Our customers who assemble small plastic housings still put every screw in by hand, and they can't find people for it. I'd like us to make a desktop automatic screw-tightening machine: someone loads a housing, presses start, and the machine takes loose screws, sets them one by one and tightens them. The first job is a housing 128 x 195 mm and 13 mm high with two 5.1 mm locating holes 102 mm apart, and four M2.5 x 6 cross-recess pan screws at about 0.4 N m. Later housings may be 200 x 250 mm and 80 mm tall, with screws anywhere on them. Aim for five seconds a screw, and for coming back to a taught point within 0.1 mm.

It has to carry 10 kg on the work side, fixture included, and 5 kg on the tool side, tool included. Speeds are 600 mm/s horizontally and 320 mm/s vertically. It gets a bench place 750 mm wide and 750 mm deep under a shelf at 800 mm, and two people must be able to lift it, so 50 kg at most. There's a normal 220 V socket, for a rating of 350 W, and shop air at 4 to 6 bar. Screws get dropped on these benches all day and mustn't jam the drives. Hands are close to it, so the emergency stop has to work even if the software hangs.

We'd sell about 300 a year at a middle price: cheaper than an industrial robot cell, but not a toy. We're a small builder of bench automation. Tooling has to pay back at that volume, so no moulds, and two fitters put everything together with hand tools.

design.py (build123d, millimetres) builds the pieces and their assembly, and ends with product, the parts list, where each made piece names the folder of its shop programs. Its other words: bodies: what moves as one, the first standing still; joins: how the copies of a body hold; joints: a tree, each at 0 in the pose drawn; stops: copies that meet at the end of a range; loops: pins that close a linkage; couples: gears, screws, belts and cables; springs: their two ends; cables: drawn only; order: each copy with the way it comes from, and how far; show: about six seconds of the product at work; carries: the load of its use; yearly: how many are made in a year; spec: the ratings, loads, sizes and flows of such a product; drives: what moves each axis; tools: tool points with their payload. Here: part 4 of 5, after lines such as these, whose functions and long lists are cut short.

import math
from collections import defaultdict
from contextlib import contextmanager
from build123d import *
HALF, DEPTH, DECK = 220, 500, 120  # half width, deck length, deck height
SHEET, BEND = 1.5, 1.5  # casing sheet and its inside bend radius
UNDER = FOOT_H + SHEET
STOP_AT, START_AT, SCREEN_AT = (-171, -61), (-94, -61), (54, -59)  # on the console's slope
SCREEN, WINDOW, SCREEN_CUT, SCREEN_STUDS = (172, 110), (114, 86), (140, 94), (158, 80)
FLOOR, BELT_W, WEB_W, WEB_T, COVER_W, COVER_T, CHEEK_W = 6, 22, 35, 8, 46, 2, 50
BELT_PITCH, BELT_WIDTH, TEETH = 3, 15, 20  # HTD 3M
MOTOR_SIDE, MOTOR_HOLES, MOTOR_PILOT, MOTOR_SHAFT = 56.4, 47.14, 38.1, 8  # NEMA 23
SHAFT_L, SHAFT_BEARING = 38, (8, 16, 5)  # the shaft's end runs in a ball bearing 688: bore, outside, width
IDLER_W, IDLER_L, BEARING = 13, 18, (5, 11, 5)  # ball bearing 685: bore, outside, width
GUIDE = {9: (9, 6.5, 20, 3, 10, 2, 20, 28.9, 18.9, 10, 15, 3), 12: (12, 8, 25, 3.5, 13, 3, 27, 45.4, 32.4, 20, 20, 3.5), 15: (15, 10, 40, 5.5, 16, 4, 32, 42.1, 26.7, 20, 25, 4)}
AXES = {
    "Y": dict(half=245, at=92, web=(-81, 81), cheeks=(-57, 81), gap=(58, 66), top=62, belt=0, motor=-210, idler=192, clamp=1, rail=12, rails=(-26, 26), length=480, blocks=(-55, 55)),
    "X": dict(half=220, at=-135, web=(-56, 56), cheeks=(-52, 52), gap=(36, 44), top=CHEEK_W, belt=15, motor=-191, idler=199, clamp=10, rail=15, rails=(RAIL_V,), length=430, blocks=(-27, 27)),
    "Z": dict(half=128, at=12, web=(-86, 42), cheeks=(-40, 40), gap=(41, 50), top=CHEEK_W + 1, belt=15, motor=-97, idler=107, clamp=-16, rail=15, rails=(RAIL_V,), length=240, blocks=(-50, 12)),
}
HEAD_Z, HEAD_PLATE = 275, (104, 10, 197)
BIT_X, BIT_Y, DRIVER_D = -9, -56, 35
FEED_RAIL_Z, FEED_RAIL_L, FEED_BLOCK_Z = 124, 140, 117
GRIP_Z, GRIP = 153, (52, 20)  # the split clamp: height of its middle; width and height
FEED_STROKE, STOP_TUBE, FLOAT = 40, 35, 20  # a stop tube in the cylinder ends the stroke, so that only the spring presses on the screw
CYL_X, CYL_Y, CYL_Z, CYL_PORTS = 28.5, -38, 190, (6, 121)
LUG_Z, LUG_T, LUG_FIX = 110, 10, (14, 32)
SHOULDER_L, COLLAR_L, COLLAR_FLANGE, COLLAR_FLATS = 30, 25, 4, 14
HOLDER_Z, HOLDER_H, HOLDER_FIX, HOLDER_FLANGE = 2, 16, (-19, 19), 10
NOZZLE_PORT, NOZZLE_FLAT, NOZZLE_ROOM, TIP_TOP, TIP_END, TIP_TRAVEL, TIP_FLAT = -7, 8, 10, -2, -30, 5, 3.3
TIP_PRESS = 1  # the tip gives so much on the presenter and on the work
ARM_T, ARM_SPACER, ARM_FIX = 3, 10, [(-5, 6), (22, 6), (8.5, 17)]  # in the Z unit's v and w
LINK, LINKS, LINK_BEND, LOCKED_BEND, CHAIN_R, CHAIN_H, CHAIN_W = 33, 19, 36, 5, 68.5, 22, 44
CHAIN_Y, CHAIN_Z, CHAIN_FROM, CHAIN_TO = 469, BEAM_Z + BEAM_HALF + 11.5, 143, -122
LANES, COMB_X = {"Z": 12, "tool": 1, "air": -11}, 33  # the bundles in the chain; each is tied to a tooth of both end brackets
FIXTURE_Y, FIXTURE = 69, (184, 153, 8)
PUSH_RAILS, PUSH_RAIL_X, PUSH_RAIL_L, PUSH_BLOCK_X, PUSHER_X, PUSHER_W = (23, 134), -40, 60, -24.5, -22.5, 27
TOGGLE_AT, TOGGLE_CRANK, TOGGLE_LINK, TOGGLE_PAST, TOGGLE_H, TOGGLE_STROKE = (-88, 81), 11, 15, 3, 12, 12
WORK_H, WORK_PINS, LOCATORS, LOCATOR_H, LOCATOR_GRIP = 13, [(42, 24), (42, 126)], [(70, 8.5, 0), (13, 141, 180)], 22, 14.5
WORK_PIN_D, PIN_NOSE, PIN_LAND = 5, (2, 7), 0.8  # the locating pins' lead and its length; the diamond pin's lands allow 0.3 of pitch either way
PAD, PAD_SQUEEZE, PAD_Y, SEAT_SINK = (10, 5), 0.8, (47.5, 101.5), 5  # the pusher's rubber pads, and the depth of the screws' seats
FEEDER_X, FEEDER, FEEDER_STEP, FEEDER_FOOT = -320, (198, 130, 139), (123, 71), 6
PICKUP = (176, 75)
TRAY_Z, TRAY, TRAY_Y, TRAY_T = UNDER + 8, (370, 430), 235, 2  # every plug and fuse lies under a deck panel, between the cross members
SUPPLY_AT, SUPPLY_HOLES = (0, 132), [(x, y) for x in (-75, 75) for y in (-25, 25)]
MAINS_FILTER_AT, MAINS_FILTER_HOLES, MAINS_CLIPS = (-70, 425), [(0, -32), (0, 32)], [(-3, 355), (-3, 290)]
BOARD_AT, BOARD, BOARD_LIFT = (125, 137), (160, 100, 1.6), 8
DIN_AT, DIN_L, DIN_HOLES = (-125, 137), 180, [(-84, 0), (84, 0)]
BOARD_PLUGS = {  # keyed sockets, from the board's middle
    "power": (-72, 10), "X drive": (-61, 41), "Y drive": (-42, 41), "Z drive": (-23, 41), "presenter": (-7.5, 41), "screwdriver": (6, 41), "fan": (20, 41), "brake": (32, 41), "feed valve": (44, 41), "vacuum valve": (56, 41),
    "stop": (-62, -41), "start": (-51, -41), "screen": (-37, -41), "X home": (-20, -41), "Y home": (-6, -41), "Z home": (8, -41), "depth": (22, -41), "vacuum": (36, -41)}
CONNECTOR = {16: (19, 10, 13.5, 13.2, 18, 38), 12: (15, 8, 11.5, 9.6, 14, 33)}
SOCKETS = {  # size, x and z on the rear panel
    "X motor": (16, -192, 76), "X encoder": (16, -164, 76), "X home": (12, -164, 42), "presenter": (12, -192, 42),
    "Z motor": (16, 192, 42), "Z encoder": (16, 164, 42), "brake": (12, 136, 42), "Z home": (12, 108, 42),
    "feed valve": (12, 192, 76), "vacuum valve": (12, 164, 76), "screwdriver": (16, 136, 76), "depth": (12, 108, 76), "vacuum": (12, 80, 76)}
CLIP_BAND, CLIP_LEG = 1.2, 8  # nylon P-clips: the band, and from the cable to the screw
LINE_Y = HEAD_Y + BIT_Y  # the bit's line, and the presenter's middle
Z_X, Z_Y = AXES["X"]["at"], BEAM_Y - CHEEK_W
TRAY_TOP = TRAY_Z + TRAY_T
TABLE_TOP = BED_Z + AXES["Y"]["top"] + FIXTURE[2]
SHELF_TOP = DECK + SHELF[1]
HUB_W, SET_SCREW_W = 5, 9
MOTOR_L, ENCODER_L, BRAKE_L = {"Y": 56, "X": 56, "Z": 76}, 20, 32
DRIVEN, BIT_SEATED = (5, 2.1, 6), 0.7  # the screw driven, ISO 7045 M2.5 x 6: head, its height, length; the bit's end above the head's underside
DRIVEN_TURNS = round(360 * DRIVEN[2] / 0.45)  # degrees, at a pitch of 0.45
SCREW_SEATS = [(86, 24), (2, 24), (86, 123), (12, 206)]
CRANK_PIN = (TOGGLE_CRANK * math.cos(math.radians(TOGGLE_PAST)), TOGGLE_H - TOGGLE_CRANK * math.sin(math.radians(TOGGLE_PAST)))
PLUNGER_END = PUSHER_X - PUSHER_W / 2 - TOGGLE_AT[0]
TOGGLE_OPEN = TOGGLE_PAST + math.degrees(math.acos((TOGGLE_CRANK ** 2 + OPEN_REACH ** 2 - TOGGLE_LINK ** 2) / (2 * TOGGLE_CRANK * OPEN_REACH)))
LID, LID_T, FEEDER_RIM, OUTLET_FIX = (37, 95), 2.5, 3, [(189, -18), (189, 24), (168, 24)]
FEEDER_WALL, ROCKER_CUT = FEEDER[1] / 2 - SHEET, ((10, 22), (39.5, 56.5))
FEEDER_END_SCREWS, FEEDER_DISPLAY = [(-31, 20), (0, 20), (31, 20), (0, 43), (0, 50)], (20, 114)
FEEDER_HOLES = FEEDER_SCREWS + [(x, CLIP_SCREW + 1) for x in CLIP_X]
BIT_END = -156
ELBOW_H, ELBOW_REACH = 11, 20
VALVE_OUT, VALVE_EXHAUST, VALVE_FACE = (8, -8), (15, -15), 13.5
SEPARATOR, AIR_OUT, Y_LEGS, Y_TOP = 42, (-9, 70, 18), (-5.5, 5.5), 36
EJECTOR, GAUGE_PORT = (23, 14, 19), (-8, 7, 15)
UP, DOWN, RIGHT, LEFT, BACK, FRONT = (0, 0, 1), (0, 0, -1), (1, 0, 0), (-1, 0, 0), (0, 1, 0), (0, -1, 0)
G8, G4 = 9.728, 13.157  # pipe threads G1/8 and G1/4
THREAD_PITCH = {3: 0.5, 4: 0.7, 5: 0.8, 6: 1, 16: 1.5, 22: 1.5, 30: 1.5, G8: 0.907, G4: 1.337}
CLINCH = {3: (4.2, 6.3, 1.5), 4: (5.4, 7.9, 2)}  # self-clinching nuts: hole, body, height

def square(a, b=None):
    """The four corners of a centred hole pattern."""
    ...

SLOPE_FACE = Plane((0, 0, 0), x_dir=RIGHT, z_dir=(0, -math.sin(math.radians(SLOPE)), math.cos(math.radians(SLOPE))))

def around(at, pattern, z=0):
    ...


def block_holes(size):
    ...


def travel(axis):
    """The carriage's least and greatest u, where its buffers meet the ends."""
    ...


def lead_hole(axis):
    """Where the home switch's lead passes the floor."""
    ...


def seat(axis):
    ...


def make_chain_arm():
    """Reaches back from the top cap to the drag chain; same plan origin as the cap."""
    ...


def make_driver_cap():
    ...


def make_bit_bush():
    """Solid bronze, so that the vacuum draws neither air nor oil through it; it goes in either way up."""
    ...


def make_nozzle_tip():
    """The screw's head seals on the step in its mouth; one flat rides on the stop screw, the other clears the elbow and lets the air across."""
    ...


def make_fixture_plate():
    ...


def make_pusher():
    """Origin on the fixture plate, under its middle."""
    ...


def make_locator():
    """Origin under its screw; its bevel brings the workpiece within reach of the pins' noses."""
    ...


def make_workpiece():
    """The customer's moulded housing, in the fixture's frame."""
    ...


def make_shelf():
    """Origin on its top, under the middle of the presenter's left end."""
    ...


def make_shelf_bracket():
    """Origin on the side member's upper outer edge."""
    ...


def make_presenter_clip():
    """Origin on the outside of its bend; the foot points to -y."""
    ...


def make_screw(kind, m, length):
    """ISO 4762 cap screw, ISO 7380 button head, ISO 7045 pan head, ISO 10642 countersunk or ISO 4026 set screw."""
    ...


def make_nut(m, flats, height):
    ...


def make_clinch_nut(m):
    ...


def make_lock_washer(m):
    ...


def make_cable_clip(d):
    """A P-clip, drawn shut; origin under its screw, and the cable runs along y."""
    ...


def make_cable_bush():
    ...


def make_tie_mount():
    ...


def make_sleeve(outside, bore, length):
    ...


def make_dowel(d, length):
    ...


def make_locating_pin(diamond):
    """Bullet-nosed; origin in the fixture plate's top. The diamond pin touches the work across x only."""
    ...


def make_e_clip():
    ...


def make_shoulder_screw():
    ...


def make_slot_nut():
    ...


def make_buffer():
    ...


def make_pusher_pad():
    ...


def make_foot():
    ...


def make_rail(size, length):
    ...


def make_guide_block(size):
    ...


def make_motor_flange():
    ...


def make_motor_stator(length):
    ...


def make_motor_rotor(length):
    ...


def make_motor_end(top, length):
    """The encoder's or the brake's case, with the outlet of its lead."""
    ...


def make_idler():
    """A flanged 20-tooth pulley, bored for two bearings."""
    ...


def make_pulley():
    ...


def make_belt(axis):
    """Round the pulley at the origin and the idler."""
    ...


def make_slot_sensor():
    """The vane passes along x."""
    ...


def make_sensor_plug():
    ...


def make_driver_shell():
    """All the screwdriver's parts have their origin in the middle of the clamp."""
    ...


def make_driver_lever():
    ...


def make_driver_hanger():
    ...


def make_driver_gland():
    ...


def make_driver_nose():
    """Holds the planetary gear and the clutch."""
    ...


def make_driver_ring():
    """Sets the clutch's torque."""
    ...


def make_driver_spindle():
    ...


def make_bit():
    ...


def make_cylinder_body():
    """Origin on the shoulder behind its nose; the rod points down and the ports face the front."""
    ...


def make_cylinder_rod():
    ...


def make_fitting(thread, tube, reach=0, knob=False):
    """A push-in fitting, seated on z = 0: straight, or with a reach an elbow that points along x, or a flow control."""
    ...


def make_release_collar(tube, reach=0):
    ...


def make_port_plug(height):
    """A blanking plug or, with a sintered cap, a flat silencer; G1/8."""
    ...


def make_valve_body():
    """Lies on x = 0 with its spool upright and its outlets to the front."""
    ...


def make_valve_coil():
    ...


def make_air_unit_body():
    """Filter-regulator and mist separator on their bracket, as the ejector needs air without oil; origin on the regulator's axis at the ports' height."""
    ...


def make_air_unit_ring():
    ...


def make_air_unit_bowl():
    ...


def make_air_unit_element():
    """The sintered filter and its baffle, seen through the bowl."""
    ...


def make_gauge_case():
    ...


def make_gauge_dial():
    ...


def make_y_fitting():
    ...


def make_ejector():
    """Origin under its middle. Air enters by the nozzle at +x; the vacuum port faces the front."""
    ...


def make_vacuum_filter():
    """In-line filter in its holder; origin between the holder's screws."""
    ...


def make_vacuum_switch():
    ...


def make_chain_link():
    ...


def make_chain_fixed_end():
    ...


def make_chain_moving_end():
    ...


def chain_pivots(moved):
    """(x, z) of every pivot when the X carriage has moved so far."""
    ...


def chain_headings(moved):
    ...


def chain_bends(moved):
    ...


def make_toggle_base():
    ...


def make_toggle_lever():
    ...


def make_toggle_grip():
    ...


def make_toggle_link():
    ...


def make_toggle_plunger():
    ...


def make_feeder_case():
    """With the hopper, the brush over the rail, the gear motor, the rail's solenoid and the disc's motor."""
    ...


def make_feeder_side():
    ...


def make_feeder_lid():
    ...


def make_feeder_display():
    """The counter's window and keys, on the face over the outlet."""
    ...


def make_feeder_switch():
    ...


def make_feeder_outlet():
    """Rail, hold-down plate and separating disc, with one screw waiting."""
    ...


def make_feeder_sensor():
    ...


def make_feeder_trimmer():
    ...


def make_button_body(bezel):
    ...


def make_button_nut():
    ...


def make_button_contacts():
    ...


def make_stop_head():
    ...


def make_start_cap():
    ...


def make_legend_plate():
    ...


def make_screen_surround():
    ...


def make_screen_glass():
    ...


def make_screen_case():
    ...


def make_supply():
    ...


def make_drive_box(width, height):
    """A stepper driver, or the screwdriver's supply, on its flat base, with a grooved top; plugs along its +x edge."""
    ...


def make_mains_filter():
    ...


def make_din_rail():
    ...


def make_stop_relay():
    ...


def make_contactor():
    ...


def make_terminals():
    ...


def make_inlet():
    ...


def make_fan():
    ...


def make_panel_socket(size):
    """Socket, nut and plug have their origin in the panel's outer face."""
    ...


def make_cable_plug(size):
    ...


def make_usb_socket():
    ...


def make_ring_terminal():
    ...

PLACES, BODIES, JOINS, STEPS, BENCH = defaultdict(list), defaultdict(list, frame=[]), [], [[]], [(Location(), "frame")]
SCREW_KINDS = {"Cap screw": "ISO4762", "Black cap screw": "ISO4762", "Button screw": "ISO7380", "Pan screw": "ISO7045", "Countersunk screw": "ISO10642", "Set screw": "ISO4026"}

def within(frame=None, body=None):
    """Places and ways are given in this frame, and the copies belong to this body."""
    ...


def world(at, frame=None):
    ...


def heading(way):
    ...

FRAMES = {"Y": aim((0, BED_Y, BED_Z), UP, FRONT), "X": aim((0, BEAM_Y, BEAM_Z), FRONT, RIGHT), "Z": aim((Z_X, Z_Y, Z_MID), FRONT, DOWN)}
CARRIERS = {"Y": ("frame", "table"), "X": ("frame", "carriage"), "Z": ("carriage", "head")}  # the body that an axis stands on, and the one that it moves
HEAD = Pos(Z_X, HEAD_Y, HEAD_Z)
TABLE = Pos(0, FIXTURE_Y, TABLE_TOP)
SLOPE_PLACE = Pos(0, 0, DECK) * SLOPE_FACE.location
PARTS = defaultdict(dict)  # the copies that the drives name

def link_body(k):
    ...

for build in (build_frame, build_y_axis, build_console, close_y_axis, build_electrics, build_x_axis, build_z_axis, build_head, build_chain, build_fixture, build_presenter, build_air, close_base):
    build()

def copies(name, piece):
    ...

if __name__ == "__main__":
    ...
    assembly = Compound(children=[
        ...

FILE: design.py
        PLACES["Nozzle tip"][0] * make_nozzle_tip(),  # Nozzle tip-1
        PLACES["Driver cap"][0] * make_driver_cap(),  # Driver cap-1
        PLACES["Chain arm"][0] * make_chain_arm(),  # Chain arm-1
        PLACES["Fixture plate"][0] * make_fixture_plate(),  # Fixture plate-1
        PLACES["Pusher"][0] * make_pusher(),  # Pusher-1
        *copies("Locator", make_locator()),  # Locator
        PLACES["Shelf bracket"][0] * make_shelf_bracket(),  # Shelf bracket-1
        PLACES["Shelf"][0] * make_shelf(),  # Shelf-1
        *copies("Presenter clip", make_presenter_clip()),  # Presenter clip
        *copies("Toothed washer", make_lock_washer(4)),  # Toothed washer
        *copies("Toothed washer M5", make_lock_washer(5)),  # Toothed washer M5
        *copies("Earth terminal", make_ring_terminal()),  # Earth terminal
        *copies("Rail 12x480", make_rail(12, AXES["Y"]["length"])),  # Rail 12x480
        *copies("Block 12x480", make_guide_block(12)),  # Block 12x480
        *copies("Short motor stator", make_motor_stator(MOTOR_L["X"])),  # Short motor stator
        *copies("Short motor rotor", make_motor_rotor(MOTOR_L["X"])),  # Short motor rotor
        *copies("Short motor flange", make_motor_flange()),  # Short motor flange
        *copies("Short motor encoder", make_motor_end(-MOTOR_L["X"], ENCODER_L)),  # Short motor encoder
        *copies("Pulley", make_pulley()),  # Pulley
        *copies("Idler", make_idler()),  # Idler
        *copies("Shaft bearing outer ring", make_sleeve(SHAFT_BEARING[1], 10.66, SHAFT_BEARING[2])),  # Shaft bearing outer ring
        *copies("Shaft bearing inner ring", make_sleeve(10.6, SHAFT_BEARING[0], SHAFT_BEARING[2])),  # Shaft bearing inner ring
        *copies("Bearing outer ring", make_sleeve(BEARING[1], 6.96, BEARING[2])),  # Bearing outer ring
        *copies("Bearing inner ring", make_sleeve(6.9, BEARING[0], BEARING[2])),  # Bearing inner ring
        *copies("Bearing spacer", make_sleeve(6.8, 5.1, IDLER_L - 2 * BEARING[2])),  # Bearing spacer
        *copies("Cable bush", make_cable_bush()),  # Cable bush
        *copies("Slot sensor", make_slot_sensor()),  # Slot sensor
        PLACES["Y belt"][0] * make_belt(AXES["Y"]),  # Y belt-1
        *copies("Buffer", make_buffer()),  # Buffer
        *copies("Slot nut", make_slot_nut()),  # Slot nut
        PLACES["Stop button"][0] * make_button_body(9.1),  # Stop button-1
        PLACES["Stop button head"][0] * make_stop_head(),  # Stop button head-1
        *copies("Ring nut", make_button_nut()),  # Ring nut
        PLACES["Stop contacts"][0] * make_button_contacts(),  # Stop contacts-1
        PLACES["Red legend plate"][0] * make_legend_plate(),  # Red legend plate-1
        PLACES["Start button"][0] * make_button_body(12),  # Start button-1
        PLACES["Start button head"][0] * make_start_cap(),  # Start button head-1
        PLACES["Start contacts"][0] * make_button_contacts(),  # Start contacts-1
        PLACES["Green legend plate"][0] * make_legend_plate(),  # Green legend plate-1
        PLACES["Screen surround"][0] * make_screen_surround(),  # Screen surround-1
        PLACES["Screen glass"][0] * make_screen_glass(),  # Screen glass-1
        PLACES["Screen case"][0] * make_screen_case(),  # Screen case-1
        *copies("Tray spacer", make_sleeve(8, 4.3, TRAY_Z - UNDER)),  # Tray spacer
        *copies("Clinch nut M4", make_clinch_nut(4)),  # Clinch nut M4
        PLACES["Power supply"][0] * make_supply(),  # Power supply-1
        *copies("Stepper driver", make_drive_box(75, 34)),  # Stepper driver
        PLACES["Screwdriver supply"][0] * make_drive_box(64, 38),  # Screwdriver supply-1
        PLACES["Mains filter"][0] * make_mains_filter(),  # Mains filter-1
        PLACES["DIN rail"][0] * make_din_rail(),  # DIN rail-1
        PLACES["Stop relay"][0] * make_stop_relay(),  # Stop relay-1
        *copies("Contactor", make_contactor()),  # Contactor
        *copies("Cable clip 6", make_cable_clip(6)),  # Cable clip 6
        PLACES["Cable clip 4"][0] * make_cable_clip(4),  # Cable clip 4-1
        PLACES["Terminals"][0] * make_terminals(),  # Terminals-1
        *copies("Standoff", make_nut(3, 5.5, BOARD_LIFT)),  # Standoff
        *copies("Foot", make_foot()),  # Foot
        *copies("Clinch nut M3", make_clinch_nut(3)),  # Clinch nut M3
        PLACES["Mains inlet"][0] * make_inlet(),  # Mains inlet-1
        PLACES["Fan"][0] * make_fan(),  # Fan-1
        *copies("Panel socket 16", make_panel_socket(16)),  # Panel socket 16
        *copies("Socket nut 16", make_nut(16, CONNECTOR[16][4], 2)),  # Socket nut 16
        *copies("Cable plug 16", make_cable_plug(16)),  # Cable plug 16
        *copies("Panel socket 12", make_panel_socket(12)),  # Panel socket 12
        *copies("Socket nut 12", make_nut(12, CONNECTOR[12][4], 2)),  # Socket nut 12
        *copies("Cable plug 12", make_cable_plug(12)),  # Cable plug 12
        PLACES["USB socket"][0] * make_usb_socket(),  # USB socket-1
        PLACES["Rail 15x430"][0] * make_rail(15, AXES["X"]["length"]),  # Rail 15x430-1
        *copies("Block 15x430", make_guide_block(15)),  # Block 15x430
        PLACES["X belt"][0] * make_belt(AXES["X"]),  # X belt-1
        PLACES["Rail 15x240"][0] * make_rail(15, AXES["Z"]["length"]),  # Rail 15x240-1
        *copies("Block 15x240", make_guide_block(15)),  # Block 15x240
        PLACES["Long motor stator"][0] * make_motor_stator(MOTOR_L["Z"]),  # Long motor stator-1
        PLACES["Long motor rotor"][0] * make_motor_rotor(MOTOR_L["Z"]),  # Long motor rotor-1
        PLACES["Long motor flange"][0] * make_motor_flange(),  # Long motor flange-1
        PLACES["Long motor encoder"][0] * make_motor_end(-MOTOR_L["Z"] - BRAKE_L, ENCODER_L),  # Long motor encoder-1
        PLACES["Motor brake"][0] * make_motor_end(-MOTOR_L["Z"], BRAKE_L),  # Motor brake-1
        PLACES["Z belt"][0] * make_belt(AXES["Z"]),  # Z belt-1
        PLACES["Rail 12x140"][0] * make_rail(12, 140),  # Rail 12x140-1
        PLACES["Block 12x140"][0] * make_guide_block(12),  # Block 12x140-1
        PLACES["Depth sensor"][0] * make_slot_sensor(),  # Depth sensor-1
        PLACES["Depth sensor plug"][0] * make_sensor_plug(),  # Depth sensor plug-1
        PLACES["Cylinder"][0] * make_cylinder_body(),  # Cylinder-1
        PLACES["Cylinder rod"][0] * make_cylinder_rod(),  # Cylinder rod-1
        *copies("Flow control", make_fitting(5, 6, ELBOW_REACH, knob=True)),  # Flow control
        *copies("Flow control collar", make_release_collar(6, ELBOW_REACH)),  # Flow control collar
        PLACES["Shoulder screw"][0] * make_shoulder_screw(),  # Shoulder screw-1
        PLACES["Bit bush"][0] * make_bit_bush(),  # Bit bush-1
        *copies("Elbow M5", make_fitting(5, 6, ELBOW_REACH)),  # Elbow M5
        *copies("Elbow M5 collar", make_release_collar(6, ELBOW_REACH)),  # Elbow M5 collar
        PLACES["Screwdriver nose"][0] * make_driver_nose(),  # Screwdriver nose-1
        PLACES["Screwdriver shell"][0] * make_driver_shell(),  # Screwdriver shell-1
        PLACES["Screwdriver lever"][0] * make_driver_lever(),  # Screwdriver lever-1
        PLACES["Screwdriver hanger"][0] * make_driver_hanger(),  # Screwdriver hanger-1
        PLACES["Screwdriver gland"][0] * make_driver_gland(),  # Screwdriver gland-1
        PLACES["Screwdriver ring"][0] * make_driver_ring(),  # Screwdriver ring-1
        PLACES["Screwdriver spindle"][0] * make_driver_spindle(),  # Screwdriver spindle-1
        PLACES["Screwdriver bit"][0] * make_bit(),  # Screwdriver bit-1
        PLACES["Ejector"][0] * make_ejector(),  # Ejector-1
        *copies("Arm spacer", make_sleeve(8, 4.3, ARM_SPACER)),  # Arm spacer
        PLACES["Vacuum filter"][0] * make_vacuum_filter(),  # Vacuum filter-1
        PLACES["Vacuum switch"][0] * make_vacuum_switch(),  # Vacuum switch-1
        PLACES["Tie mount"][0] * make_tie_mount(),  # Tie mount-1
        PLACES["Chain fixed end"][0] * make_chain_fixed_end(),  # Chain fixed end-1
        *copies("Chain link", make_chain_link()),  # Chain link
        PLACES["Chain moving end"][0] * make_chain_moving_end(),  # Chain moving end-1
        *copies("Rail 9x60", make_rail(9, 60)),  # Rail 9x60
        *copies("Block 9x60", make_guide_block(9)),  # Block 9x60
        PLACES["Toggle base"][0] * make_toggle_base(),  # Toggle base-1
        PLACES["Toggle lever"][0] * make_toggle_lever(),  # Toggle lever-1
        PLACES["Toggle grip"][0] * make_toggle_grip(),  # Toggle grip-1
        PLACES["Toggle link"][0] * make_toggle_link(),  # Toggle link-1
        PLACES["Toggle plunger"][0] * make_toggle_plunger(),  # Toggle plunger-1
        *copies("Pusher pad", make_pusher_pad()),  # Pusher pad
        PLACES["Round locating pin"][0] * make_locating_pin(False),  # Round locating pin-1
        PLACES["Diamond locating pin"][0] * make_locating_pin(True),  # Diamond locating pin-1
        PLACES["Workpiece"][0] * make_workpiece(),  # Workpiece-1
        PLACES["Presenter case"][0] * make_feeder_case(),  # Presenter case-1
        PLACES["Presenter lid"][0] * make_feeder_lid(),  # Presenter lid-1
        PLACES["Presenter switch"][0] * make_feeder_switch(),  # Presenter switch-1
        PLACES["Presenter outlet"][0] * make_feeder_outlet(),  # Presenter outlet-1
        PLACES["Presenter sensor"][0] * make_feeder_sensor(),  # Presenter sensor-1
        *copies("Presenter trimmer", make_feeder_trimmer()),  # Presenter trimmer
        PLACES["Presenter display"][0] * make_feeder_display(),  # Presenter display-1
        *copies("Presenter side", make_feeder_side()),  # Presenter side
        *copies("Valve", make_valve_body()),  # Valve
        *copies("Valve coil", make_valve_coil()),  # Valve coil
        *copies("Fitting G1/8", make_fitting(G8, 6)),  # Fitting G1/8
        *copies("Fitting G1/8 collar", make_release_collar(6)),  # Fitting G1/8 collar
        *copies("Silencer", make_port_plug(4.5)),  # Silencer
        *copies("Elbow G1/8", make_fitting(G8, 6, ELBOW_REACH)),  # Elbow G1/8
        *copies("Elbow G1/8 collar", make_release_collar(6, ELBOW_REACH)),  # Elbow G1/8 collar
        PLACES["Port plug"][0] * make_port_plug(3),  # Port plug-1
        PLACES["Air unit"][0] * make_air_unit_body(),  # Air unit-1
        PLACES["Air unit ring"][0] * make_air_unit_ring(),  # Air unit ring-1
        *copies("Air unit element", make_air_unit_element()),  # Air unit element
        *copies("Air unit bowl", make_air_unit_bowl()),  # Air unit bowl
        PLACES["Gauge dial"][0] * make_gauge_dial(),  # Gauge dial-1
        PLACES["Gauge"][0] * make_gauge_case(),  # Gauge-1
        PLACES["Elbow G1/4"][0] * make_fitting(G4, 6, ELBOW_REACH + 4),  # Elbow G1/4-1
        PLACES["Elbow G1/4 collar"][0] * make_release_collar(6, ELBOW_REACH + 4),  # Elbow G1/4 collar-1
        PLACES["Y fitting"][0] * make_y_fitting(),  # Y fitting-1
        *copies("Black cap screw M3x6", make_screw("ISO4762", 3, 6)),  # Black cap screw M3x6
        *copies("Black cap screw M4x8", make_screw("ISO4762", 4, 8)),  # Black cap screw M4x8
        *copies("Black cap screw M4x16", make_screw("ISO4762", 4, 16)),  # Black cap screw M4x16
        *copies("Black cap screw M4x25", make_screw("ISO4762", 4, 25)),  # Black cap screw M4x25
        *copies("Black cap screw M5x12", make_screw("ISO4762", 5, 12)),  # Black cap screw M5x12
        *copies("Button screw M3x8", make_screw("ISO7380", 3, 8)),  # Button screw M3x8
        *copies("Button screw M4x6", make_screw("ISO7380", 4, 6)),  # Button screw M4x6
        *copies("Button screw M4x8", make_screw("ISO7380", 4, 8)),  # Button screw M4x8
        *copies("Button screw M4x16", make_screw("ISO7380", 4, 16)),  # Button screw M4x16
        *copies("Button screw M4x35", make_screw("ISO7380", 4, 35)),  # Button screw M4x35
        *copies("Button screw M5x8", make_screw("ISO7380", 5, 8)),  # Button screw M5x8
        *copies("Button screw M5x16", make_screw("ISO7380", 5, 16)),  # Button screw M5x16
        *copies("Cap screw M3x6", make_screw("ISO4762", 3, 6)),  # Cap screw M3x6
        *copies("Cap screw M3x8", make_screw("ISO4762", 3, 8)),  # Cap screw M3x8
        *copies("Cap screw M3x10", make_screw("ISO4762", 3, 10)),  # Cap screw M3x10
        *copies("Cap screw M3x16", make_screw("ISO4762", 3, 16)),  # Cap screw M3x16
        *copies("Cap screw M3x20", make_screw("ISO4762", 3, 20)),  # Cap screw M3x20
        *copies("Cap screw M3x25", make_screw("ISO4762", 3, 25)),  # Cap screw M3x25
        *copies("Cap screw M3x30", make_screw("ISO4762", 3, 30)),  # Cap screw M3x30
        *copies("Cap screw M4x8", make_screw("ISO4762", 4, 8)),  # Cap screw M4x8
        *copies("Cap screw M4x12", make_screw("ISO4762", 4, 12)),  # Cap screw M4x12
        *copies("Cap screw M4x14", make_screw("ISO4762", 4, 14)),  # Cap screw M4x14
        *copies("Cap screw M4x16", make_screw("ISO4762", 4, 16)),  # Cap screw M4x16
        *copies("Cap screw M4x20", make_screw("ISO4762", 4, 20)),  # Cap screw M4x20
        *copies("Cap screw M4x30", make_screw("ISO4762", 4, 30)),  # Cap screw M4x30
        *copies("Cap screw M5x10", make_screw("ISO4762", 5, 10)),  # Cap screw M5x10
        *copies("Cap screw M5x12", make_screw("ISO4762", 5, 12)),  # Cap screw M5x12
        *copies("Cap screw M5x14", make_screw("ISO4762", 5, 14)),  # Cap screw M5x14
        *copies("Cap screw M5x30", make_screw("ISO4762", 5, 30)),  # Cap screw M5x30
        *copies("Cap screw M5x35", make_screw("ISO4762", 5, 35)),  # Cap screw M5x35
        *copies("Cap screw M6x16", make_screw("ISO4762", 6, 16)),  # Cap screw M6x16
        *copies("Cap screw M6x50", make_screw("ISO4762", 6, 50)),  # Cap screw M6x50
        *copies("Countersunk screw M3x8", make_screw("ISO10642", 3, 8)),  # Countersunk screw M3x8
        PLACES["Cylinder nut"][0] * make_nut(16, 24, 8),  # Cylinder nut-1
        *copies("Dowel 4x10", make_dowel(4, 10)),  # Dowel 4x10
        *copies("Dowel 5x12", make_dowel(5, 12)),  # Dowel 5x12
        *copies("Dowel 5x16", make_dowel(5, 16)),  # Dowel 5x16
        *copies("E-clip", make_e_clip()),  # E-clip
        *copies("Lock nut M4", make_nut(4, 7, 5)),  # Lock nut M4
        *copies("Nut M3", make_nut(3, 5.5, 2.4)),  # Nut M3
        *copies("Nut M4", make_nut(4, 7, 3.2)),  # Nut M4
        *copies("Pan screw M3x5", make_screw("ISO7045", 3, 5)),  # Pan screw M3x5
        *copies("Pan screw M3x8", make_screw("ISO7045", 3, 8)),  # Pan screw M3x8
        *copies("Pan screw M3x12", make_screw("ISO7045", 3, 12)),  # Pan screw M3x12
        *copies("Pan screw M3x25", make_screw("ISO7045", 3, 25)),  # Pan screw M3x25
        *copies("Pan screw M4x12", make_screw("ISO7045", 4, 12)),  # Pan screw M4x12
        PLACES["Rod nut"][0] * make_nut(6, 10, 3),  # Rod nut-1
        PLACES["Set screw M3x5"][0] * make_screw("ISO4026", 3, 5),  # Set screw M3x5-1
        *copies("Set screw M4x4", make_screw("ISO4026", 4, 4)),  # Set screw M4x4
        *copies("Set screw M5x8", make_screw("ISO4026", 5, 8)),  # Set screw M5x8
        *copies("Washer M4", make_sleeve(9, 4.3, 0.8)),  # Washer M4
    ])


# ---------------------------------------------------------------- the product
ALU, SECTION, ALU_SHEET, STEEL_SHEET, STAINLESS = "aluminium 6061-T6", "aluminium 6063-T6", "aluminium 5052-H32", "steel DC01", "stainless steel 303"
WHITE, SILVER, BLACK, BLUE, RED = "#e6e7ec paint", "#d3d5d8 anodised aluminium", "#1b1b1d plastic", "#1d5fd6 plastic", "#dc2b35 plastic"
MADE = [
    (SECTION, WHITE, ["Left side member", "Right side member", "Left column", "Right column", "Y cover"]),
    (SECTION, SILVER, ["Y bed", "X beam", "Z body"]),
    (STEEL_SHEET, WHITE, ["Console", "Deck panel", "Bottom panel", "Rear panel"]),
    (STEEL_SHEET, "zinc steel", ["Tray", "Belt jaw", "Chain arm", "Presenter clip"]),
    (STEEL_SHEET, "#4f8f78 paint", ["Shelf bracket"]),
    (ALU_SHEET, WHITE, ["X cover", "Z cover"]),
    (ALU, WHITE, ["Left end block", "Right end block", "Y end plate"]),
    (ALU, SILVER, ["Y saddle", "X carriage", "Z slider", "Z top cap", "Z bottom cap", "Head plate", "Driver slide", "Driver saddle", "Driver cap", "Spring lug", "Cylinder bracket", "Depth vane", "Nozzle holder"]),
    (ALU, "aluminium", ["Cross member", "Belt clamp", "X belt clamp", "Tension block", "Tension anchor", "Bearing bracket", "Fixture plate", "Shelf"]),
    (ALU, "#1b1b1d paint", ["Pusher"]),
    ("acetal (POM)", "#f0eee6 plastic", ["Locator"]),
    (STAINLESS, "stainless steel", ["Spring collar", "Nozzle body"]),
    ("stainless steel 420", "stainless steel", ["Nozzle tip"]),
    ("phosphor bronze", "phosphor bronze", ["Bit bush"]),
    ("alloy steel 42CrMo4", "blackened steel", ["Idler axle"]),
    ("spring steel", "zinc steel", ["Buffer spring"]),
    ("stainless steel 304", "stainless steel", ["Tip spring"]),
    ("FR4", "#1f6b3a plastic", ["Controller board"]),
]


def thread(d, start, way, length, male=False, pitch=None):
    return {"male": male, "d": d, "pitch": pitch or THREAD_PITCH[d], "from": list(start), "to": [a + length * b for a, b in zip(start, way)]}


def unit(bought, *parts):
    """The pieces of one bought thing: name, material, finish, grams and any threads."""
    return {name: {"bought": bought, "material": material, "finish": finish, "grams": grams, **({"threads": threads} if threads else {})} for name, material, finish, grams, *threads in parts}


def guide_unit(size, length):
    per_metre, block_grams = {9: (380, 16), 12: (650, 54), 15: (1060, 59)}[size]
    holes = [thread(3, at, DOWN, GUIDE[size][11]) for at in around((0, 0), block_holes(size), GUIDE[size][4])]
    return unit(f"miniature profile rail {size} x {length} with ball blocks", (f"Rail {size}x{length}", "steel", "steel", round(per_metre * length / 1000)), (f"Block {size}x{length}", "steel", "steel", block_grams, *holes))


def motor_unit(size, rating, grams, *more):
    return unit(f"closed-loop stepper motor NEMA 23, shaft {MOTOR_SHAFT} x {SHAFT_L}, 24 V, {rating}", (f"{size} motor flange", "aluminium", "aluminium", 40), (f"{size} motor stator", "steel", "#1b1b1d paint", round(0.68 * grams)),
                (f"{size} motor rotor", "steel", "steel", round(0.32 * grams)), (f"{size} motor encoder", "ABS", BLACK, 60), *more)


def fitting_unit(name, bought, size, grams):
    return unit(bought, (name, "PBT-GF30", BLACK, grams, thread(size, (0, 0, 0), DOWN, 4 if size == 5 else 6.5, True)), (name + " collar", "acetal (POM)", BLUE, 1))


def button_unit(name, bought, finish, contacts):
    return unit(bought, (f"{name} button", "zinc", "chrome", 22, thread(22, (0, 0, 0), DOWN, 14, True)), (f"{name} button head", "PA6", finish, 12), (f"{name} contacts", "PA6", BLACK, contacts))


def connector_units(size, socket_grams, plug_grams):
    outside = CONNECTOR[size][1]
    return (unit(f"connector GX{size}, keyed panel socket with solder terminals, 5 A", (f"Panel socket {size}", "zinc", "chrome", socket_grams, thread(size, (0, 0, -SHEET), UP, outside + SHEET, True, 1)))
            | unit(f"panel nut M{size} x 1", (f"Socket nut {size}", "brass", "chrome", 1, thread(size, (0, 0, 0), UP, 2, pitch=1)))
            | unit(f"connector GX{size}, cable plug with solder terminals and cord grip, 5 A", (f"Cable plug {size}", "zinc", "chrome", plug_grams, thread(size, (0, 0, 3), UP, outside - 3, pitch=1))))


PIECES = {name: {"folder": name.lower().replace(" ", "_").replace("-", "_"), "material": material, "finish": finish} for material, finish, names in MADE for name in names}
for name in PLACES:
    kind, _, size = name.rpartition(" ")
    if kind in SCREW_KINDS or kind == "Dowel":
        PIECES[name] = {"bought": f"{SCREW_KINDS.get(kind, 'ISO2338')} {size}", "finish": "blackened steel" if kind in ("Black cap screw", "Set screw") else "stainless steel"}
for size, length in [*((axis["rail"], axis["length"]) for axis in AXES.values()), (12, FEED_RAIL_L), (9, PUSH_RAIL_L)]:
    PIECES |= guide_unit(size, length)
for key, axis in AXES.items():
    length = 2 * (axis["idler"] - axis["motor"]) + TEETH * BELT_PITCH
    PIECES[f"{key} belt"] = {"bought": f"timing belt HTD 3M, {BELT_WIDTH} wide, cut {length} long", "material": "rubber", "finish": "black rubber", "grams": round(0.036 * length)}
for bought in (
    {"Nut M3": {"bought": "ISO4032 M3"}, "Nut M4": {"bought": "ISO4032 M4"}, "Lock nut M4": {"bought": "ISO10511 M4"}, "Rod nut": {"bought": "ISO4035 M6"}, "Cylinder nut": {"bought": "ISO4035 M16x1.5"}},
    {"Washer M4": {"bought": "ISO7089 M4"}, "Pusher pad": {"bought": f"FOOT {PAD[0]}x{PAD[1]}", "finish": "black rubber"}, "E-clip": {"bought": "DIN6799 4"}},
    {f"Clinch nut M{m}": {"bought": f"CLINCH M{m}"} for m in CLINCH},
    unit("toothed lock washer DIN 6798 for M4", ("Toothed washer", "steel", "zinc steel", 0.1)),
    unit("toothed lock washer DIN 6798 for M5", ("Toothed washer M5", "steel", "zinc steel", 0.2)),
    *(unit(f"nylon P-clip for {d} mm cable", (f"Cable clip {d}", "PA6", "#f0eee6 plastic", 0.6)) for d in (4, 6)),
    *(unit(f"hardened and ground locating dowel pin {WORK_PIN_D} m6, bullet nose, {name.lower()}", (f"{name} locating pin", "steel", "steel", 2)) for name in ("Round", "Diamond")),
    unit("rubber grommet for a 6.5 hole in a 6 wall", ("Cable bush", "rubber", "black rubber", 0.25)),
    unit("self-adhesive cable tie mount 19 x 19", ("Tie mount", "PA6", "#f0eee6 plastic", 1)),
    {"Bearing inner ring": {"bought": "BEARING 685"}, "Bearing outer ring": {"bought": "BEARING 685"}},
    {"Shaft bearing inner ring": {"bought": "BEARING 688"}, "Shaft bearing outer ring": {"bought": "BEARING 688"}},
    motor_unit("Short", "3 A, 1.2 N m, with encoder", 700),
    motor_unit("Long", "4 A, 1.9 N m, with encoder and 24 V 4 W power-off brake of 2 N m", 1050, ("Motor brake", "steel", "#1b1b1d paint", 330)),
    unit("timing pulley HTD 3M, 20 teeth, bore 8", ("Pulley", "aluminium", "aluminium", 13, *[thread(4, (8 * x, 8 * y, SET_SCREW_W), (-x, -y, 0), 4) for x, y, _ in (RIGHT, BACK)])),
    unit("toothed idler pulley HTD 3M, 20 teeth, flanged, for two bearings 685", ("Idler", "aluminium", "aluminium", 8)),
    unit("polyurethane buffer 10 x 12, 90 Shore A, with M4 stud", ("Buffer", "TPU", "black rubber", 3, thread(4, (0, 0, 0), DOWN, 6, True))),
    unit("slotted optical sensor 24 V, 5 mm slot, with lead", ("Slot sensor", "PC", BLACK, 6)),
    unit("slotted optical sensor 24 V, 5 mm slot, with plug", ("Depth sensor", "PC", BLACK, 4), ("Depth sensor plug", "PA6", BLACK, 3)),
    unit("rubber foot 30 x 15 with a moulded-in steel washer", ("Foot", "rubber", "black rubber", 11)),
    unit("T-slot nut M5 for slot 8", ("Slot nut", "steel", "zinc steel", 7, thread(5, (0, 0, 2), DOWN, 6.5))),
    unit("spacer sleeve 6.8 x 5.1 x 8", ("Bearing spacer", "steel", "steel", 1)),
    unit("spacer sleeve 8 x 4.3 x 8", ("Tray spacer", "aluminium", "aluminium", 1)),
    unit("spacer sleeve 8 x 4.3 x 10", ("Arm spacer", "aluminium", "aluminium", 1)),
    unit("hexagon standoff M3 x 8", ("Standoff", "brass", "brass", 1.3, thread(3, (0, 0, 0), UP, BOARD_LIFT))),
    unit("shoulder screw ISO 7379 8 x 30, M6", ("Shoulder screw", "steel", "blackened steel", 19, thread(6, (0, 0, -SHOULDER_L), DOWN, 11, True))),
    unit("inline electric screwdriver, 30 V DC motor 48 W, 1000 rpm, clutch 0.3 to 1.6 N m, with 4 mm cross bit",
         ("Screwdriver shell", "ABS", "#f4500f plastic", 250), ("Screwdriver lever", "ABS", "#3a3a3c plastic", 6), ("Screwdriver hanger", "steel", "blackened steel", 1), ("Screwdriver gland", "PA6", "#e8e4da plastic", 4),
         ("Screwdriver nose", "aluminium", "aluminium", 190), ("Screwdriver ring", "PA6", BLACK, 12), ("Screwdriver spindle", "steel", "blackened steel", 45), ("Screwdriver bit", "steel", "steel", 9)),
    unit("round air cylinder ISO 6432, bore 16, stroke 40 with a 35 stop tube, double-acting",
         ("Cylinder", "aluminium", "stainless steel", 75, thread(16, (0, 0, 0), DOWN, 17, True), *[thread(5, (0, -10, z), BACK, 5) for z in CYL_PORTS]), ("Cylinder rod", "steel", "chrome", 35, thread(6, (0, 0, -38), UP, 16, True))),
    fitting_unit("Flow control", "push-in flow control elbow M5 for 6 mm tube", 5, 9),
    fitting_unit("Elbow M5", "push-in elbow M5 for 6 mm tube", 5, 6),
    fitting_unit("Fitting G1/8", "push-in fitting G1/8 for 6 mm tube", G8, 8),
    fitting_unit("Elbow G1/8", "push-in elbow G1/8 for 6 mm tube", G8, 11),
    fitting_unit("Elbow G1/4", "push-in elbow G1/4 for 6 mm tube", G4, 17),
    unit("push-in Y fitting G1/8 for two 6 mm tubes", ("Y fitting", "PBT-GF30", BLACK, 16, thread(G8, (0, 0, 0), DOWN, 6.5, True))),
    unit("blanking plug G1/8", ("Port plug", "brass", "brass", 6, thread(G8, (0, 0, 0), DOWN, 6, True))),
    unit("sintered silencer G1/8", ("Silencer", "brass", "brass", 8, thread(G8, (0, 0, 0), DOWN, 6, True))),
    unit("5/2 solenoid air valve G1/8, 24 V 2.5 W", ("Valve", "aluminium", "#e9e9e6 paint", 60, *[thread(G8, (9, -VALVE_FACE, z), BACK, 7) for z in VALVE_OUT], *[thread(G8, (9, VALVE_FACE, z), FRONT, 7) for z in (0, *VALVE_EXHAUST)]),
         ("Valve coil", "PA6", BLACK, 60)),
    unit("air filter-regulator and mist separator G1/4, 0.5 to 8.5 bar, with bracket", ("Air unit", "aluminium", "#1b1b1d paint", 400, thread(G4, (0, -21, 0), BACK, 9), thread(G8, (20, 0, 0), LEFT, 8), thread(G8, AIR_OUT, DOWN, 8),
          *[thread(30, (0, y, -22), UP, 8) for y in (0, SEPARATOR)]),
         ("Air unit ring", "acetal (POM)", RED, 6), ("Air unit element", "sintered bronze", "brass", 15), ("Air unit bowl", "PC", "clear", 18, thread(30, (0, 0, -22), UP, 8, True))),
    unit("pressure gauge 40, 0 to 10 bar, G1/8", ("Gauge", "steel", "#1b1b1d paint", 55, thread(G8, (0, 0, 0), DOWN, 7, True)), ("Gauge dial", "acrylic", "white plastic", 4)),
    unit("vacuum ejector, nozzle 1.0, M5 ports, with silencer and gauge port", ("Ejector", "aluminium", "#cfc9a0 paint", 35, thread(5, (EJECTOR[0] / 2 + 24, 0, EJECTOR[2] / 2), LEFT, 5), thread(5, (0, -EJECTOR[1] / 2, EJECTOR[2] / 2), BACK, 5))),
    unit("in-line vacuum filter for 6 mm tube, with holder", ("Vacuum filter", "PC", "#eeeeea plastic", 18)),
    unit("vacuum switch 24 V, 0 to -1 bar, for 4 mm tube", ("Vacuum switch", "ABS", BLACK, 15)),
    unit("drag chain 18 x 36, pitch 33, with end brackets", *[("Chain " + name, "PA6-GF30", "#2e2f31 plastic", 14) for name in ("link", "fixed end", "moving end")]),
    unit("push-pull toggle clamp, stroke 12, 300 N", ("Toggle base", "steel", "zinc steel", 35), ("Toggle lever", "steel", "zinc steel", 10), ("Toggle grip", "PVC", RED, 3), ("Toggle link", "steel", "zinc steel", 2),
         ("Toggle plunger", "steel", "zinc steel", 4, thread(4, (PLUNGER_END, 0, TOGGLE_H), LEFT, 10))),
    unit("rotary-disc screw presenter for M1 to M5, 24 V 12 W",
         ("Presenter case", "steel", "#c9cbcb paint", 1850, *[thread(3, (x, s * FEEDER_WALL, z), (0, -s, 0), FEEDER_RIM) for x, z in FEEDER_HOLES for s in (-1, 1)],
          *[thread(3, at, DOWN, 4) for at in around((0, 0), OUTLET_FIX, FEEDER_STEP[1])], *[thread(3, (FEEDER[0], y, z), LEFT, 5) for y, z in FEEDER_END_SCREWS]),
         ("Presenter side", "steel", "#161618 paint", 240), ("Presenter lid", "acrylic", "#7b6b62 plastic", 22), ("Presenter switch", "ABS", BLACK, 2), ("Presenter outlet", "steel", "stainless steel", 120),
         ("Presenter sensor", "ABS", "#d8d2a8 plastic", 6), ("Presenter trimmer", "ABS", BLUE, 1), ("Presenter display", "PC", "#7f9cc0 plastic", 1)),
    button_unit("Stop", "emergency stop button 22 mm, 40 mm latching head, 2 NC contacts, 10 A", RED, 28),
    button_unit("Start", "push button 22 mm, flush, 2 NO contacts, 10 A", "#1d8a72 plastic", 28),
    unit("ring nut M22 x 1.5", ("Ring nut", "PA6", BLACK, 2, thread(22, (0, 0, -SHEET), DOWN, 6))),
    unit("self-adhesive legend plate 40 x 14, red", ("Red legend plate", "PVC", "#e8366a plastic", 0.4)),
    unit("self-adhesive legend plate 40 x 14, green", ("Green legend plate", "PVC", "#8fd23c plastic", 0.4)),
    unit("touch screen 5.6 inch, 24 V 5 W, serial", ("Screen surround", "ABS", "#0f66d8 plastic", 30, *[thread(3, at, DOWN, 8, True) for at in around((0, 0), square(*SCREEN_STUDS))]),
         ("Screen glass", "glass", "#4d5a66 plastic", 25), ("Screen case", "ABS", BLACK, 220)),
    unit("enclosed power supply 230 V to 24 V 14.6 A, 350 W", ("Power supply", "aluminium", "aluminium", 760, *[thread(4, at, UP, 5) for at in around((0, 0), SUPPLY_HOLES)])),
    unit("closed-loop stepper driver 24 V, 5 A peak", ("Stepper driver", "aluminium", "#1b1b1d paint", 280)),
    unit("screwdriver power supply 230 V to 30 V 2 A, with start and clutch signals", ("Screwdriver supply", "ABS", BLACK, 320)),
    unit("mains filter 250 V 6 A", ("Mains filter", "steel", "zinc steel", 110)),
    unit(f"DIN rail 35 x 7.5 x {DIN_L}", ("DIN rail", "steel", "zinc steel", 60)),
    unit("two-channel safety relay 24 V, monitored reset, 2 immediate and 2 off-delayed outputs 0.4 A, with DIN rail clip", ("Stop relay", "PA6", "#e2c21c plastic", 70)),
    unit("mini contactor, 24 V 3 W coil with suppressor, 3 poles 20 A and a mirror contact, with DIN rail clip", ("Contactor", "PA6", "#3a3a3c plastic", 225)),
    unit("8 two-tier terminal blocks 2.5 mm2 with DIN rail clip: one earth, one with a 3.15 A fuse, three with 5 A fuses", ("Terminals", "PA6", "#9a9c9e plastic", 65)),
    unit("ring terminal M4 for 1.5 mm2", ("Earth terminal", "copper", "zinc steel", 1)),
    unit("mains inlet IEC C14 with switch and 4 A fuse, 250 V", ("Mains inlet", "PA6", BLACK, 25)),
    unit("fan 60 x 25, 24 V 2 W", ("Fan", "PBT-GF30", BLACK, 55)),
    connector_units(16, 12, 23),
    connector_units(12, 6, 12),
    unit("panel USB socket, 22 mm", ("USB socket", "PA6", BLACK, 14, thread(22, (0, 0, 0), DOWN, 24, True))),
    {"Workpiece": {"bought": "the customer's moulded housing", "material": "ABS", "finish": BLACK, "grams": 150, "prop": True}},
):
    PIECES |= bought

JOINTS, STOPS, COUPLES, DRIVES = [], [], [], []


def joint(name, kind, on, moves, at, axis, span=None, **more):
    JOINTS.append({"name": name, "type": kind, "on": on, "moves": moves, "at": list(at), "axis": list(axis), **({"range": [round(s, 2) for s in span]} if span else {}), **more})


def stop(name, at, *between):
    STOPS.append({"joint": name, "at": at, "between": list(between)})


ENDS = {"Y": ("Y end plate-2", "Y end plate-1"), "X": ("Left end block-1", "Right end block-1"), "Z": ("Z top cap-1", "Z bottom cap-1")}
RATINGS = {"Y": dict(rated=60, peak=125, speed=600), "X": dict(rated=60, peak=125, speed=600), "Z": dict(rated=100, peak=199, speed=320, brake=True)}

for key, axis in AXES.items():
    name, parts, (on, moved), sign = key.lower(), PARTS[key], CARRIERS[key], 1 if key == "X" else -1
    ends = [sign * (u - axis["at"]) for u in travel(axis)]
    with within(FRAMES[key]):
        joint(name, "slide", on, moved, world((axis["at"], axis["rails"][0], seat(axis) + 5)), heading((sign, 0, 0)), sorted(ends))
        joint(f"{name} motor", "hinge", on, f"{key} rotor", world((axis["motor"], axis["belt"], 0)), heading(UP))
        joint(f"{name} idler", "hinge", on, f"{key} idler", world((axis["idler"], axis["belt"], BELT_W)), heading(UP))
    for at, buffer, end in zip(ends, parts["buffers"], ENDS[key]):
        stop(name, at, buffer, end)
    COUPLES += [{"follows": f"{name} motor", "drive": name, "ratio": -sign * 360 / (TEETH * BELT_PITCH), "between": [parts["pulley"], parts["clamp"]], "belt": parts["belt"]},
                {"follows": f"{name} idler", "drive": f"{name} motor", "between": [parts["idler"], parts["pulley"]], "belt": parts["belt"]}]
    DRIVES.append({"joint": name, "by": [parts["stator"], parts["rotor"]], **RATINGS[key]})

joint("feed", "slide", "head", "rod", world((CYL_X, CYL_Y, CYL_Z), HEAD), DOWN, (0, FEED_STROKE))
joint("buffer", "slide", "rod", "driver", world((CYL_X, CYL_Y, LUG_Z + LUG_T / 2), HEAD), UP, (0, FLOAT), after={"feed": FEED_STROKE})
joint("spindle", "hinge", "driver", "spindle", world((BIT_X, BIT_Y, GRIP_Z - 35), HEAD), DOWN)
joint("nozzle tip", "slide", "head", "tip", world((BIT_X, BIT_Y, HOLDER_Z + NOZZLE_PORT), HEAD), UP, (0, TIP_TRAVEL))
for at in (0, FEED_STROKE):
    stop("feed", at, "Cylinder rod-1", "Cylinder-1")
stop("buffer", 0, "Spring lug-1", "Shoulder screw-1")
stop("buffer", FLOAT, "Spring lug-1", "Spring collar-1")
for at in (0, TIP_TRAVEL):
    stop("nozzle tip", at, "Nozzle tip-1", PARTS["tip"]["stop"])
DRIVES += [{"joint": "feed", "by": ["Cylinder-1", "Cylinder rod-1"], "rated": 100, "peak": 120, "speed": 200},
           {"joint": "spindle", "by": ["Screwdriver nose-1", "Screwdriver spindle-1"], "rated": 0.45, "peak": 1.6, "speed": 6000}]

TOGGLE = TABLE * Pos(*TOGGLE_AT, 0)
joint("toggle", "hinge", "table", "toggle lever", world((0, 0, TOGGLE_H), TOGGLE), FRONT, (0, TOGGLE_OPEN), holds_by=["Toggle lever-1", "Toggle base-1"])
joint("toggle link", "hinge", "toggle lever", "toggle link", world((CRANK_PIN[0], 0, CRANK_PIN[1]), TOGGLE), FRONT)
joint("pusher", "slide", "table", "pusher", world((PUSH_BLOCK_X, PUSH_RAILS[0], 5), TABLE), LEFT, (-0.1, TOGGLE_STROKE + 0.1))
stop("toggle", 0, "Toggle lever-1", "Toggle base-1")
with within(SLOPE_PLACE):
    for name, at, stroke in (("stop button", STOP_AT, 5), ("start button", START_AT, 4)):
        joint(name, "slide", "frame", name, world((*at, 8)), heading(DOWN), (0, stroke))

for k, ((x, z), bend) in enumerate(zip(chain_pivots(0), chain_bends(0))):
    # The fixed bracket all but locks the first link; the others bend one way only
    freedom = dict(span=(-bend - 4, LINK_BEND - bend), limp=True) if k else dict(span=(0, LOCKED_BEND))
    joint(link_body(k), "hinge", link_body(k - 1), link_body(k), (round(x, 3), CHAIN_Y, round(z, 3)), BACK, **freedom)


def go(x, **others):
    bends = [b - a for a, b in zip(chain_bends(0), chain_bends(x))]
    return {"x": x, **others, **{link_body(k): round(bends[k], 2) for k in range(LINKS) if k not in (10, 16)}}


def glide(start, end, **others):
    """X runs from start to end in short strides, and the other joints from their first to their second value."""
    strides = math.ceil(abs(end - start) / 17)
    share = lambda a, b, k: round(a + (b - a) * k / strides, 2)
    return [{"move": go(share(start, end, k), **{name: share(*span, k) for name, span in others.items()}), "seconds": 0.06, "steady": True} for k in range(1, strides + 1)]


def drive_screw(seat_at, y_from, turned_so_far):
    """Picks a screw from the presenter, stands its point in a seat of the workpiece, drives it, and comes back."""
    mouth, (_, head, length) = HEAD_Z + HOLDER_Z + TIP_END, DRIVEN
    x, y = seat_at[0] - Z_X - BIT_X, LINE_Y - FIXTURE_Y - seat_at[1]
    pick, work = round(SHELF_TOP + PICKUP[1] - head + 0.3 - mouth, 1), TABLE_TOP + WORK_H - SEAT_SINK + length - mouth
    reach = HEAD_Z + GRIP_Z + BIT_END - mouth - TIP_PRESS - BIT_SEATED  # the bit meets the screw; the spring takes the rest of the stroke
    squeeze, seated = round(FEED_STROKE - reach, 1), turned_so_far + 720
    press = lambda z, by: {"move": {"z": round(z - by, 1), "nozzle tip": by}, "seconds": 0.05}
    return [{"move": {"z": pick}, "seconds": 0.25}, press(pick, TIP_PRESS), press(pick, 0), {"move": {"z": 0}, "seconds": 0.25}, *glide(0, x, y=(y_from, y)), {"move": {"z": work}, "seconds": 0.3}, press(work, TIP_PRESS),
            {"move": {"feed": reach, "spindle": seated - 360}, "seconds": 0.15}, {"move": {"feed": FEED_STROKE, "buffer": squeeze, "spindle": seated}, "seconds": 0.1},
            {"move": {"buffer": round(squeeze - length, 1), "spindle": seated + DRIVEN_TURNS}, "seconds": 0.8, "steady": True}, {"move": {"feed": 0, "buffer": 0, "nozzle tip": 0, "z": 0}, "seconds": 0.35}, *glide(x, 0)], y


FIRST_SCREW, FIRST_Y = drive_screw(SCREW_SEATS[0], 0, 0)
SHOW = FIRST_SCREW + drive_screw(SCREW_SEATS[3], FIRST_Y, 720 + DRIVEN_TURNS)[0]


# ---------------------------------------------------------------- cables and tubes
CABLES, LEAD, EARTH, TUBE = [], "black rubber", "#9bb81f plastic", "clear"
BUNDLE = [(-2.4, 0), (2.3, 2.4), (3.5, -0.8), (1.3, -2.8)]  # leads of 6.5, 4, 2.5 and 2.5 mm side by side


def on(body, *points):
    """Points of a route; one may be (place, direction)."""
    return [(body, Vector(*p[0]), Vector(*p[1])) if len(p) == 2 else (body, Vector(*p), None) for p in points]


def smooth(route):
    """Gives every point a direction, halfway between its two chords."""
    chords = [(b[1] - a[1]).normalized() for a, b in zip(route, route[1:])]
    return [(body, at, (way or before + after).normalized()) for (body, at, way), before, after in zip(route, chords[:1] + chords, chords + chords[-1:])]


def reverse(route):
    return [(body, at, way and -way) for body, at, way in route[::-1]]


def strand(route, k):
    """The k-th lead of a bundle that follows the route."""
    across, points = Vector(1, 0.01, 0.02), []
    for body, at, way in smooth(route):
        across = (across - way * across.dot(way)).normalized()
        points.append((body, at + across * BUNDLE[k][0] + way.cross(across) * BUNDLE[k][1], way))
    return points


def cable(d, *routes, finish=LEAD):
    points = smooth([point for route in routes for point in route])
    CABLES.append({"d": d, "finish": finish, "through": [[body, [round(c, 1) for c in at], [round(c, 2) for c in way]] for body, at, way in points]})


def tie(body, at, way, radius, across=None):
    """A cable tie round a bundle, with its tail; an upright oval if it has a smaller radius across."""
    ring = Plane(at, x_dir=UP if across else None, z_dir=way)
    on_ring = lambda angle, out=0: tuple(ring.from_local_coords(((radius + out) * math.cos(angle), ((across or radius) + out) * math.sin(angle), 0)))
    cable(2, on(body, *[on_ring(k * math.pi / 4) for k in range(9)], on_ring(0.5, 6)), finish="#f0eee6 plastic")


def in_chain(lane, layer=0):
    """Through the drag chain, so far behind its middle and so far toward the inside of its bend."""
    pivots, y = chain_pivots(0), CHAIN_Y + lane
    route = on("frame", ((CHAIN_FROM + 42, y, CHAIN_Z + layer), LEFT))
    for k, (a, b, turn) in enumerate(zip(pivots, pivots[1:], map(math.radians, chain_headings(0)))):
        route += on(link_body(k), (((a[0] + b[0]) / 2 + layer * math.sin(turn), y, (a[1] + b[1]) / 2 + layer * math.cos(turn)), (-math.cos(turn), 0, math.sin(turn))))
    return route + on("carriage", ((CHAIN_TO + 42, y, pivots[-1][1] - layer), RIGHT))


def out_of(copy, at, way, then):
    """Out of a terminal in the base, given in its part's own frame."""
    return port(copy, at, way) + on("frame", *then)


def from_board(plug, *then):
    return out_of("Controller board-1", (*BOARD_PLUGS[plug], 8), UP, then)


def from_box(key, plug, *then):
    copy, edge = ("Screwdriver supply-1", 27) if key == "tool" else (f"Stepper driver-{'XYZ'.index(key) + 1}", 32.5)
    return out_of(copy, (edge, {"signal": -31, "encoder": 1, "motor": 26, "power": 39}[plug], 20), UP, then)


def from_terminal(k, side, *then):
    return out_of("Terminals-1", (6 * k - 21, 21 * side, 32), (0, side, 0), then)


def from_supply(k, *then):
    return out_of("Power supply-1", (98.5, 9.5 * k, 16), UP, then)


def from_relay(k, side, tier, *then):
    reach, height = ((45, 27), (33, 43))[tier]
    return out_of("Stop relay-1", (5 * k, reach * side, height), (0, side, 0), then)


def from_contactor(number, pole, side, *then):
    return out_of(f"Contactor-{number}", ({"coil": -17, "24 V": 0, "mains": 17}[pole], 29 * side, 38), (0, side, 0), then)


def from_console(at, depth, *then):
    inward = -SLOPE_FACE.z_dir
    return on("frame", (world((*at, -depth), SLOPE_PLACE), tuple(inward)), *then)


def to_socket(name):
    size, x, z = SOCKETS[name]
    return on("frame", ((x, DEPTH + SHEET - CONNECTOR[size][2], z), BACK))


def from_plug(name, *then):
    size, x, z = SOCKETS[name]
    return on("frame", ((x, DEPTH + SHEET + CONNECTOR[size][5], z), BACK), *then)


def motor_outlet(key, aside=0, brake=False):
    """Into the outlet of an encoder or a brake."""
    axis, side = AXES[key], -1 if key == "X" else 1
    w = -MOTOR_L[key] - (BRAKE_L / 2 if brake else ENCODER_L / 2 + BRAKE_L * (key == "Z"))
    with within(FRAMES[key]):
        return on(CARRIERS[key][0], (world((axis["motor"] + aside, axis["belt"] + side * (MOTOR_SIDE / 2 + 3), w)), heading((0, -side, 0))))


def home_switch(key):
    """Through the floor of an axis body, to its home switch."""
    u, v = lead_hole(AXES[key])
    with within(FRAMES[key]):
        return on(CARRIERS[key][0], (world((u, v, -6)), heading(UP)), (world((u, v, 5)), heading(UP)), (world((u - 8, v, 11)), heading(LEFT)), (world((u - 16.5, v, 11)), heading(LEFT)))


def port(copy, at, way):
    """Into a bought part's port, given in that part's own frame."""
    name, _, number = copy.rpartition("-")
    with within(PLACES[name][int(number) - 1]):
        return on(next(body for body, members in BODIES.items() if copy in members), (world(at), heading(way)))


def elbow(copy, reach=ELBOW_REACH):
    return port(copy, (reach + 4, 0, ELBOW_H), LEFT) + port(copy, (reach - 8, 0, ELBOW_H), LEFT)


def straight(copy):
    return port(copy, (0, 0, 17), DOWN) + port(copy, (0, 0, 6), DOWN)


INLET_BACK, INNER, OUTER = DEPTH + SHEET - 24, -1, 1
TO_HEAD = {"Z": on("frame", (272, 566, 70), (293, 530, 116), (298, 496, 175), (302, 492, 245), (300, 492, 300), (290, 492, 355), (284, 490, 408), (269, 486, 455), (233, 482, 471)) + in_chain(LANES["Z"]),
           "tool": on("frame", (240, 572, 84), (280, 520, 116), (297, 483, 172), (302, 480, 240), (301, 480, 296), (291, 480, 351), (285, 478, 406), (269, 474, 454), (233, 471, 470)) + in_chain(LANES["tool"])}
TO_X = on("frame", (-228, 560, 122), (-243, 522, 180), (-237, 510, 260), (-226, 511, 318))
TO_VALVES = on("frame", (232, 556, 112), (255, 514, 160), (261, 486, 215), (261, 482, 255))
CLIPPED = on("frame", *[((x - CLIP_LEG - 3, y, TRAY_TOP + CLIP_BAND + 3), FRONT) for x, y in MAINS_CLIPS])
FRAME_EARTH, CONSOLE_EARTH, TRAY_EARTH, LEFT_EARTH, RIGHT_EARTH, PANEL_EARTH, LEFT_DECK, RIGHT_DECK = (port(f"Earth terminal-{k + 1}", (17, 0, 2.2), LEFT) for k in range(8))

# Mains and protective earth
cable(6, out_of("Mains inlet-1", (0, -8, -24), DOWN, [(-117, 440, 48)]), port("Mains filter-1", (0, 25, 18), FRONT))
cable(6, out_of("Mains filter-1", (0, -25, 18), FRONT, [(-17, 402, 37)]), CLIPPED, port("Power supply-1", (105, 19, 12), LEFT))
cable(5, from_supply(4, (-45, 210, 70), (-73, 127, 64)), reverse(from_contactor(2, "mains", INNER)))
cable(5, from_contactor(1, "mains", INNER, (-73, 184, 71), (-91, 259, 73), (-118, 328, 72)), reverse(from_box("tool", "power")))
cable(3, out_of("Mains inlet-1", (9, -18, -24), DOWN, [(-147, 440, 36)]), TRAY_EARTH, finish=EARTH)
cable(3, out_of("Mains inlet-1", (4, -18, -24), DOWN, [(-138, 462, 32), (-152, 482, 26)]), PANEL_EARTH, finish=EARTH)
cable(3, out_of("Mains inlet-1", (-9, -18, -24), DOWN, [(-110, 452, 62), (-128, 422, 90)]), FRAME_EARTH, finish=EARTH)
cable(3, from_terminal(0, OUTER, (-196, 142, 46), (-192, 42, 36), (-118, -10, 24), (-112, -52, 21)), CONSOLE_EARTH, finish=EARTH)
# The deck panels' leads let them slide out far enough to undo the nut
cable(3, reverse(LEFT_EARTH), on("frame", (-140, 416, 46), (-168, 430, 92), (-170, 480, 103)), LEFT_DECK, finish=EARTH)
cable(3, reverse(RIGHT_EARTH), on("frame", (122, 418, 48), (160, 430, 96), (170, 480, 103)), RIGHT_DECK, finish=EARTH)
# 24 V, the stop circuit and the stepper drivers
cable(6, from_supply(-3, (-2, 206, 72), (-60, 179, 65)), reverse(from_terminal(2, INNER)))
cable(4, from_terminal(3, INNER, (-76, 168, 48), (-72, 118, 52)), reverse(from_contactor(2, "24 V", INNER)))
cable(3, from_contactor(2, "24 V", OUTER, (-174, 122, 58)), reverse(from_contactor(1, "24 V", OUTER)))
cable(3, from_contactor(2, "mains", OUTER, (-174, 139, 72)), reverse(from_contactor(1, "mains", OUTER)))
cable(4, from_contactor(1, "24 V", INNER, (-76, 169, 56)), reverse(from_terminal(4, INNER)))
cable(2.5, from_terminal(1, OUTER, (-188, 152, 54), (-190, 92, 52)), reverse(from_relay(1, OUTER, 0)))
cable(3, from_relay(1, INNER, 0, (-62, 78, 59), (-67, 88, 70)), reverse(from_contactor(2, "coil", INNER)))
cable(3, from_relay(1, INNER, 1, (-68, 100, 76)), reverse(from_contactor(1, "coil", INNER)))
cable(2.5, from_console((STOP_AT[0] - 10, STOP_AT[1] + 14), 45, (-188, 30, 48), (-188, 58, 52)), reverse(from_relay(0, OUTER, 0)))
cable(2.5, from_console((STOP_AT[0] + 10, STOP_AT[1] + 14), 45, (-168, 28, 52), (-180, 52, 54)), reverse(from_relay(-1, OUTER, 0)))
cable(2.5, from_console((START_AT[0] - 10, START_AT[1] + 14), 45, (-90, 28, 48), (-68, 50, 52)), reverse(from_relay(-1, INNER, 0)))
cable(2.5, from_console((START_AT[0] + 10, START_AT[1] + 14), 45, (-65, 33, 57), (37, 48, 72), (139, 74, 71)), reverse(from_board("start")))
cable(2.5, from_relay(-1, INNER, 1, (20, 56, 70), (140, 58, 64)), reverse(from_board("stop")))
cable(4, from_console((SCREEN_AT[0] + 8, SCREEN_AT[1] + 25), 22, (70, 13, 69), (157, 92, 60)), reverse(from_board("screen")))
cable(4, from_console((SCREEN_AT[0] - 6, SCREEN_AT[1] + 25), 22, (45, 33, 77), (51, 232, 76), (56, 395, 77)), port("USB socket-1", (0, 0, -24), UP))
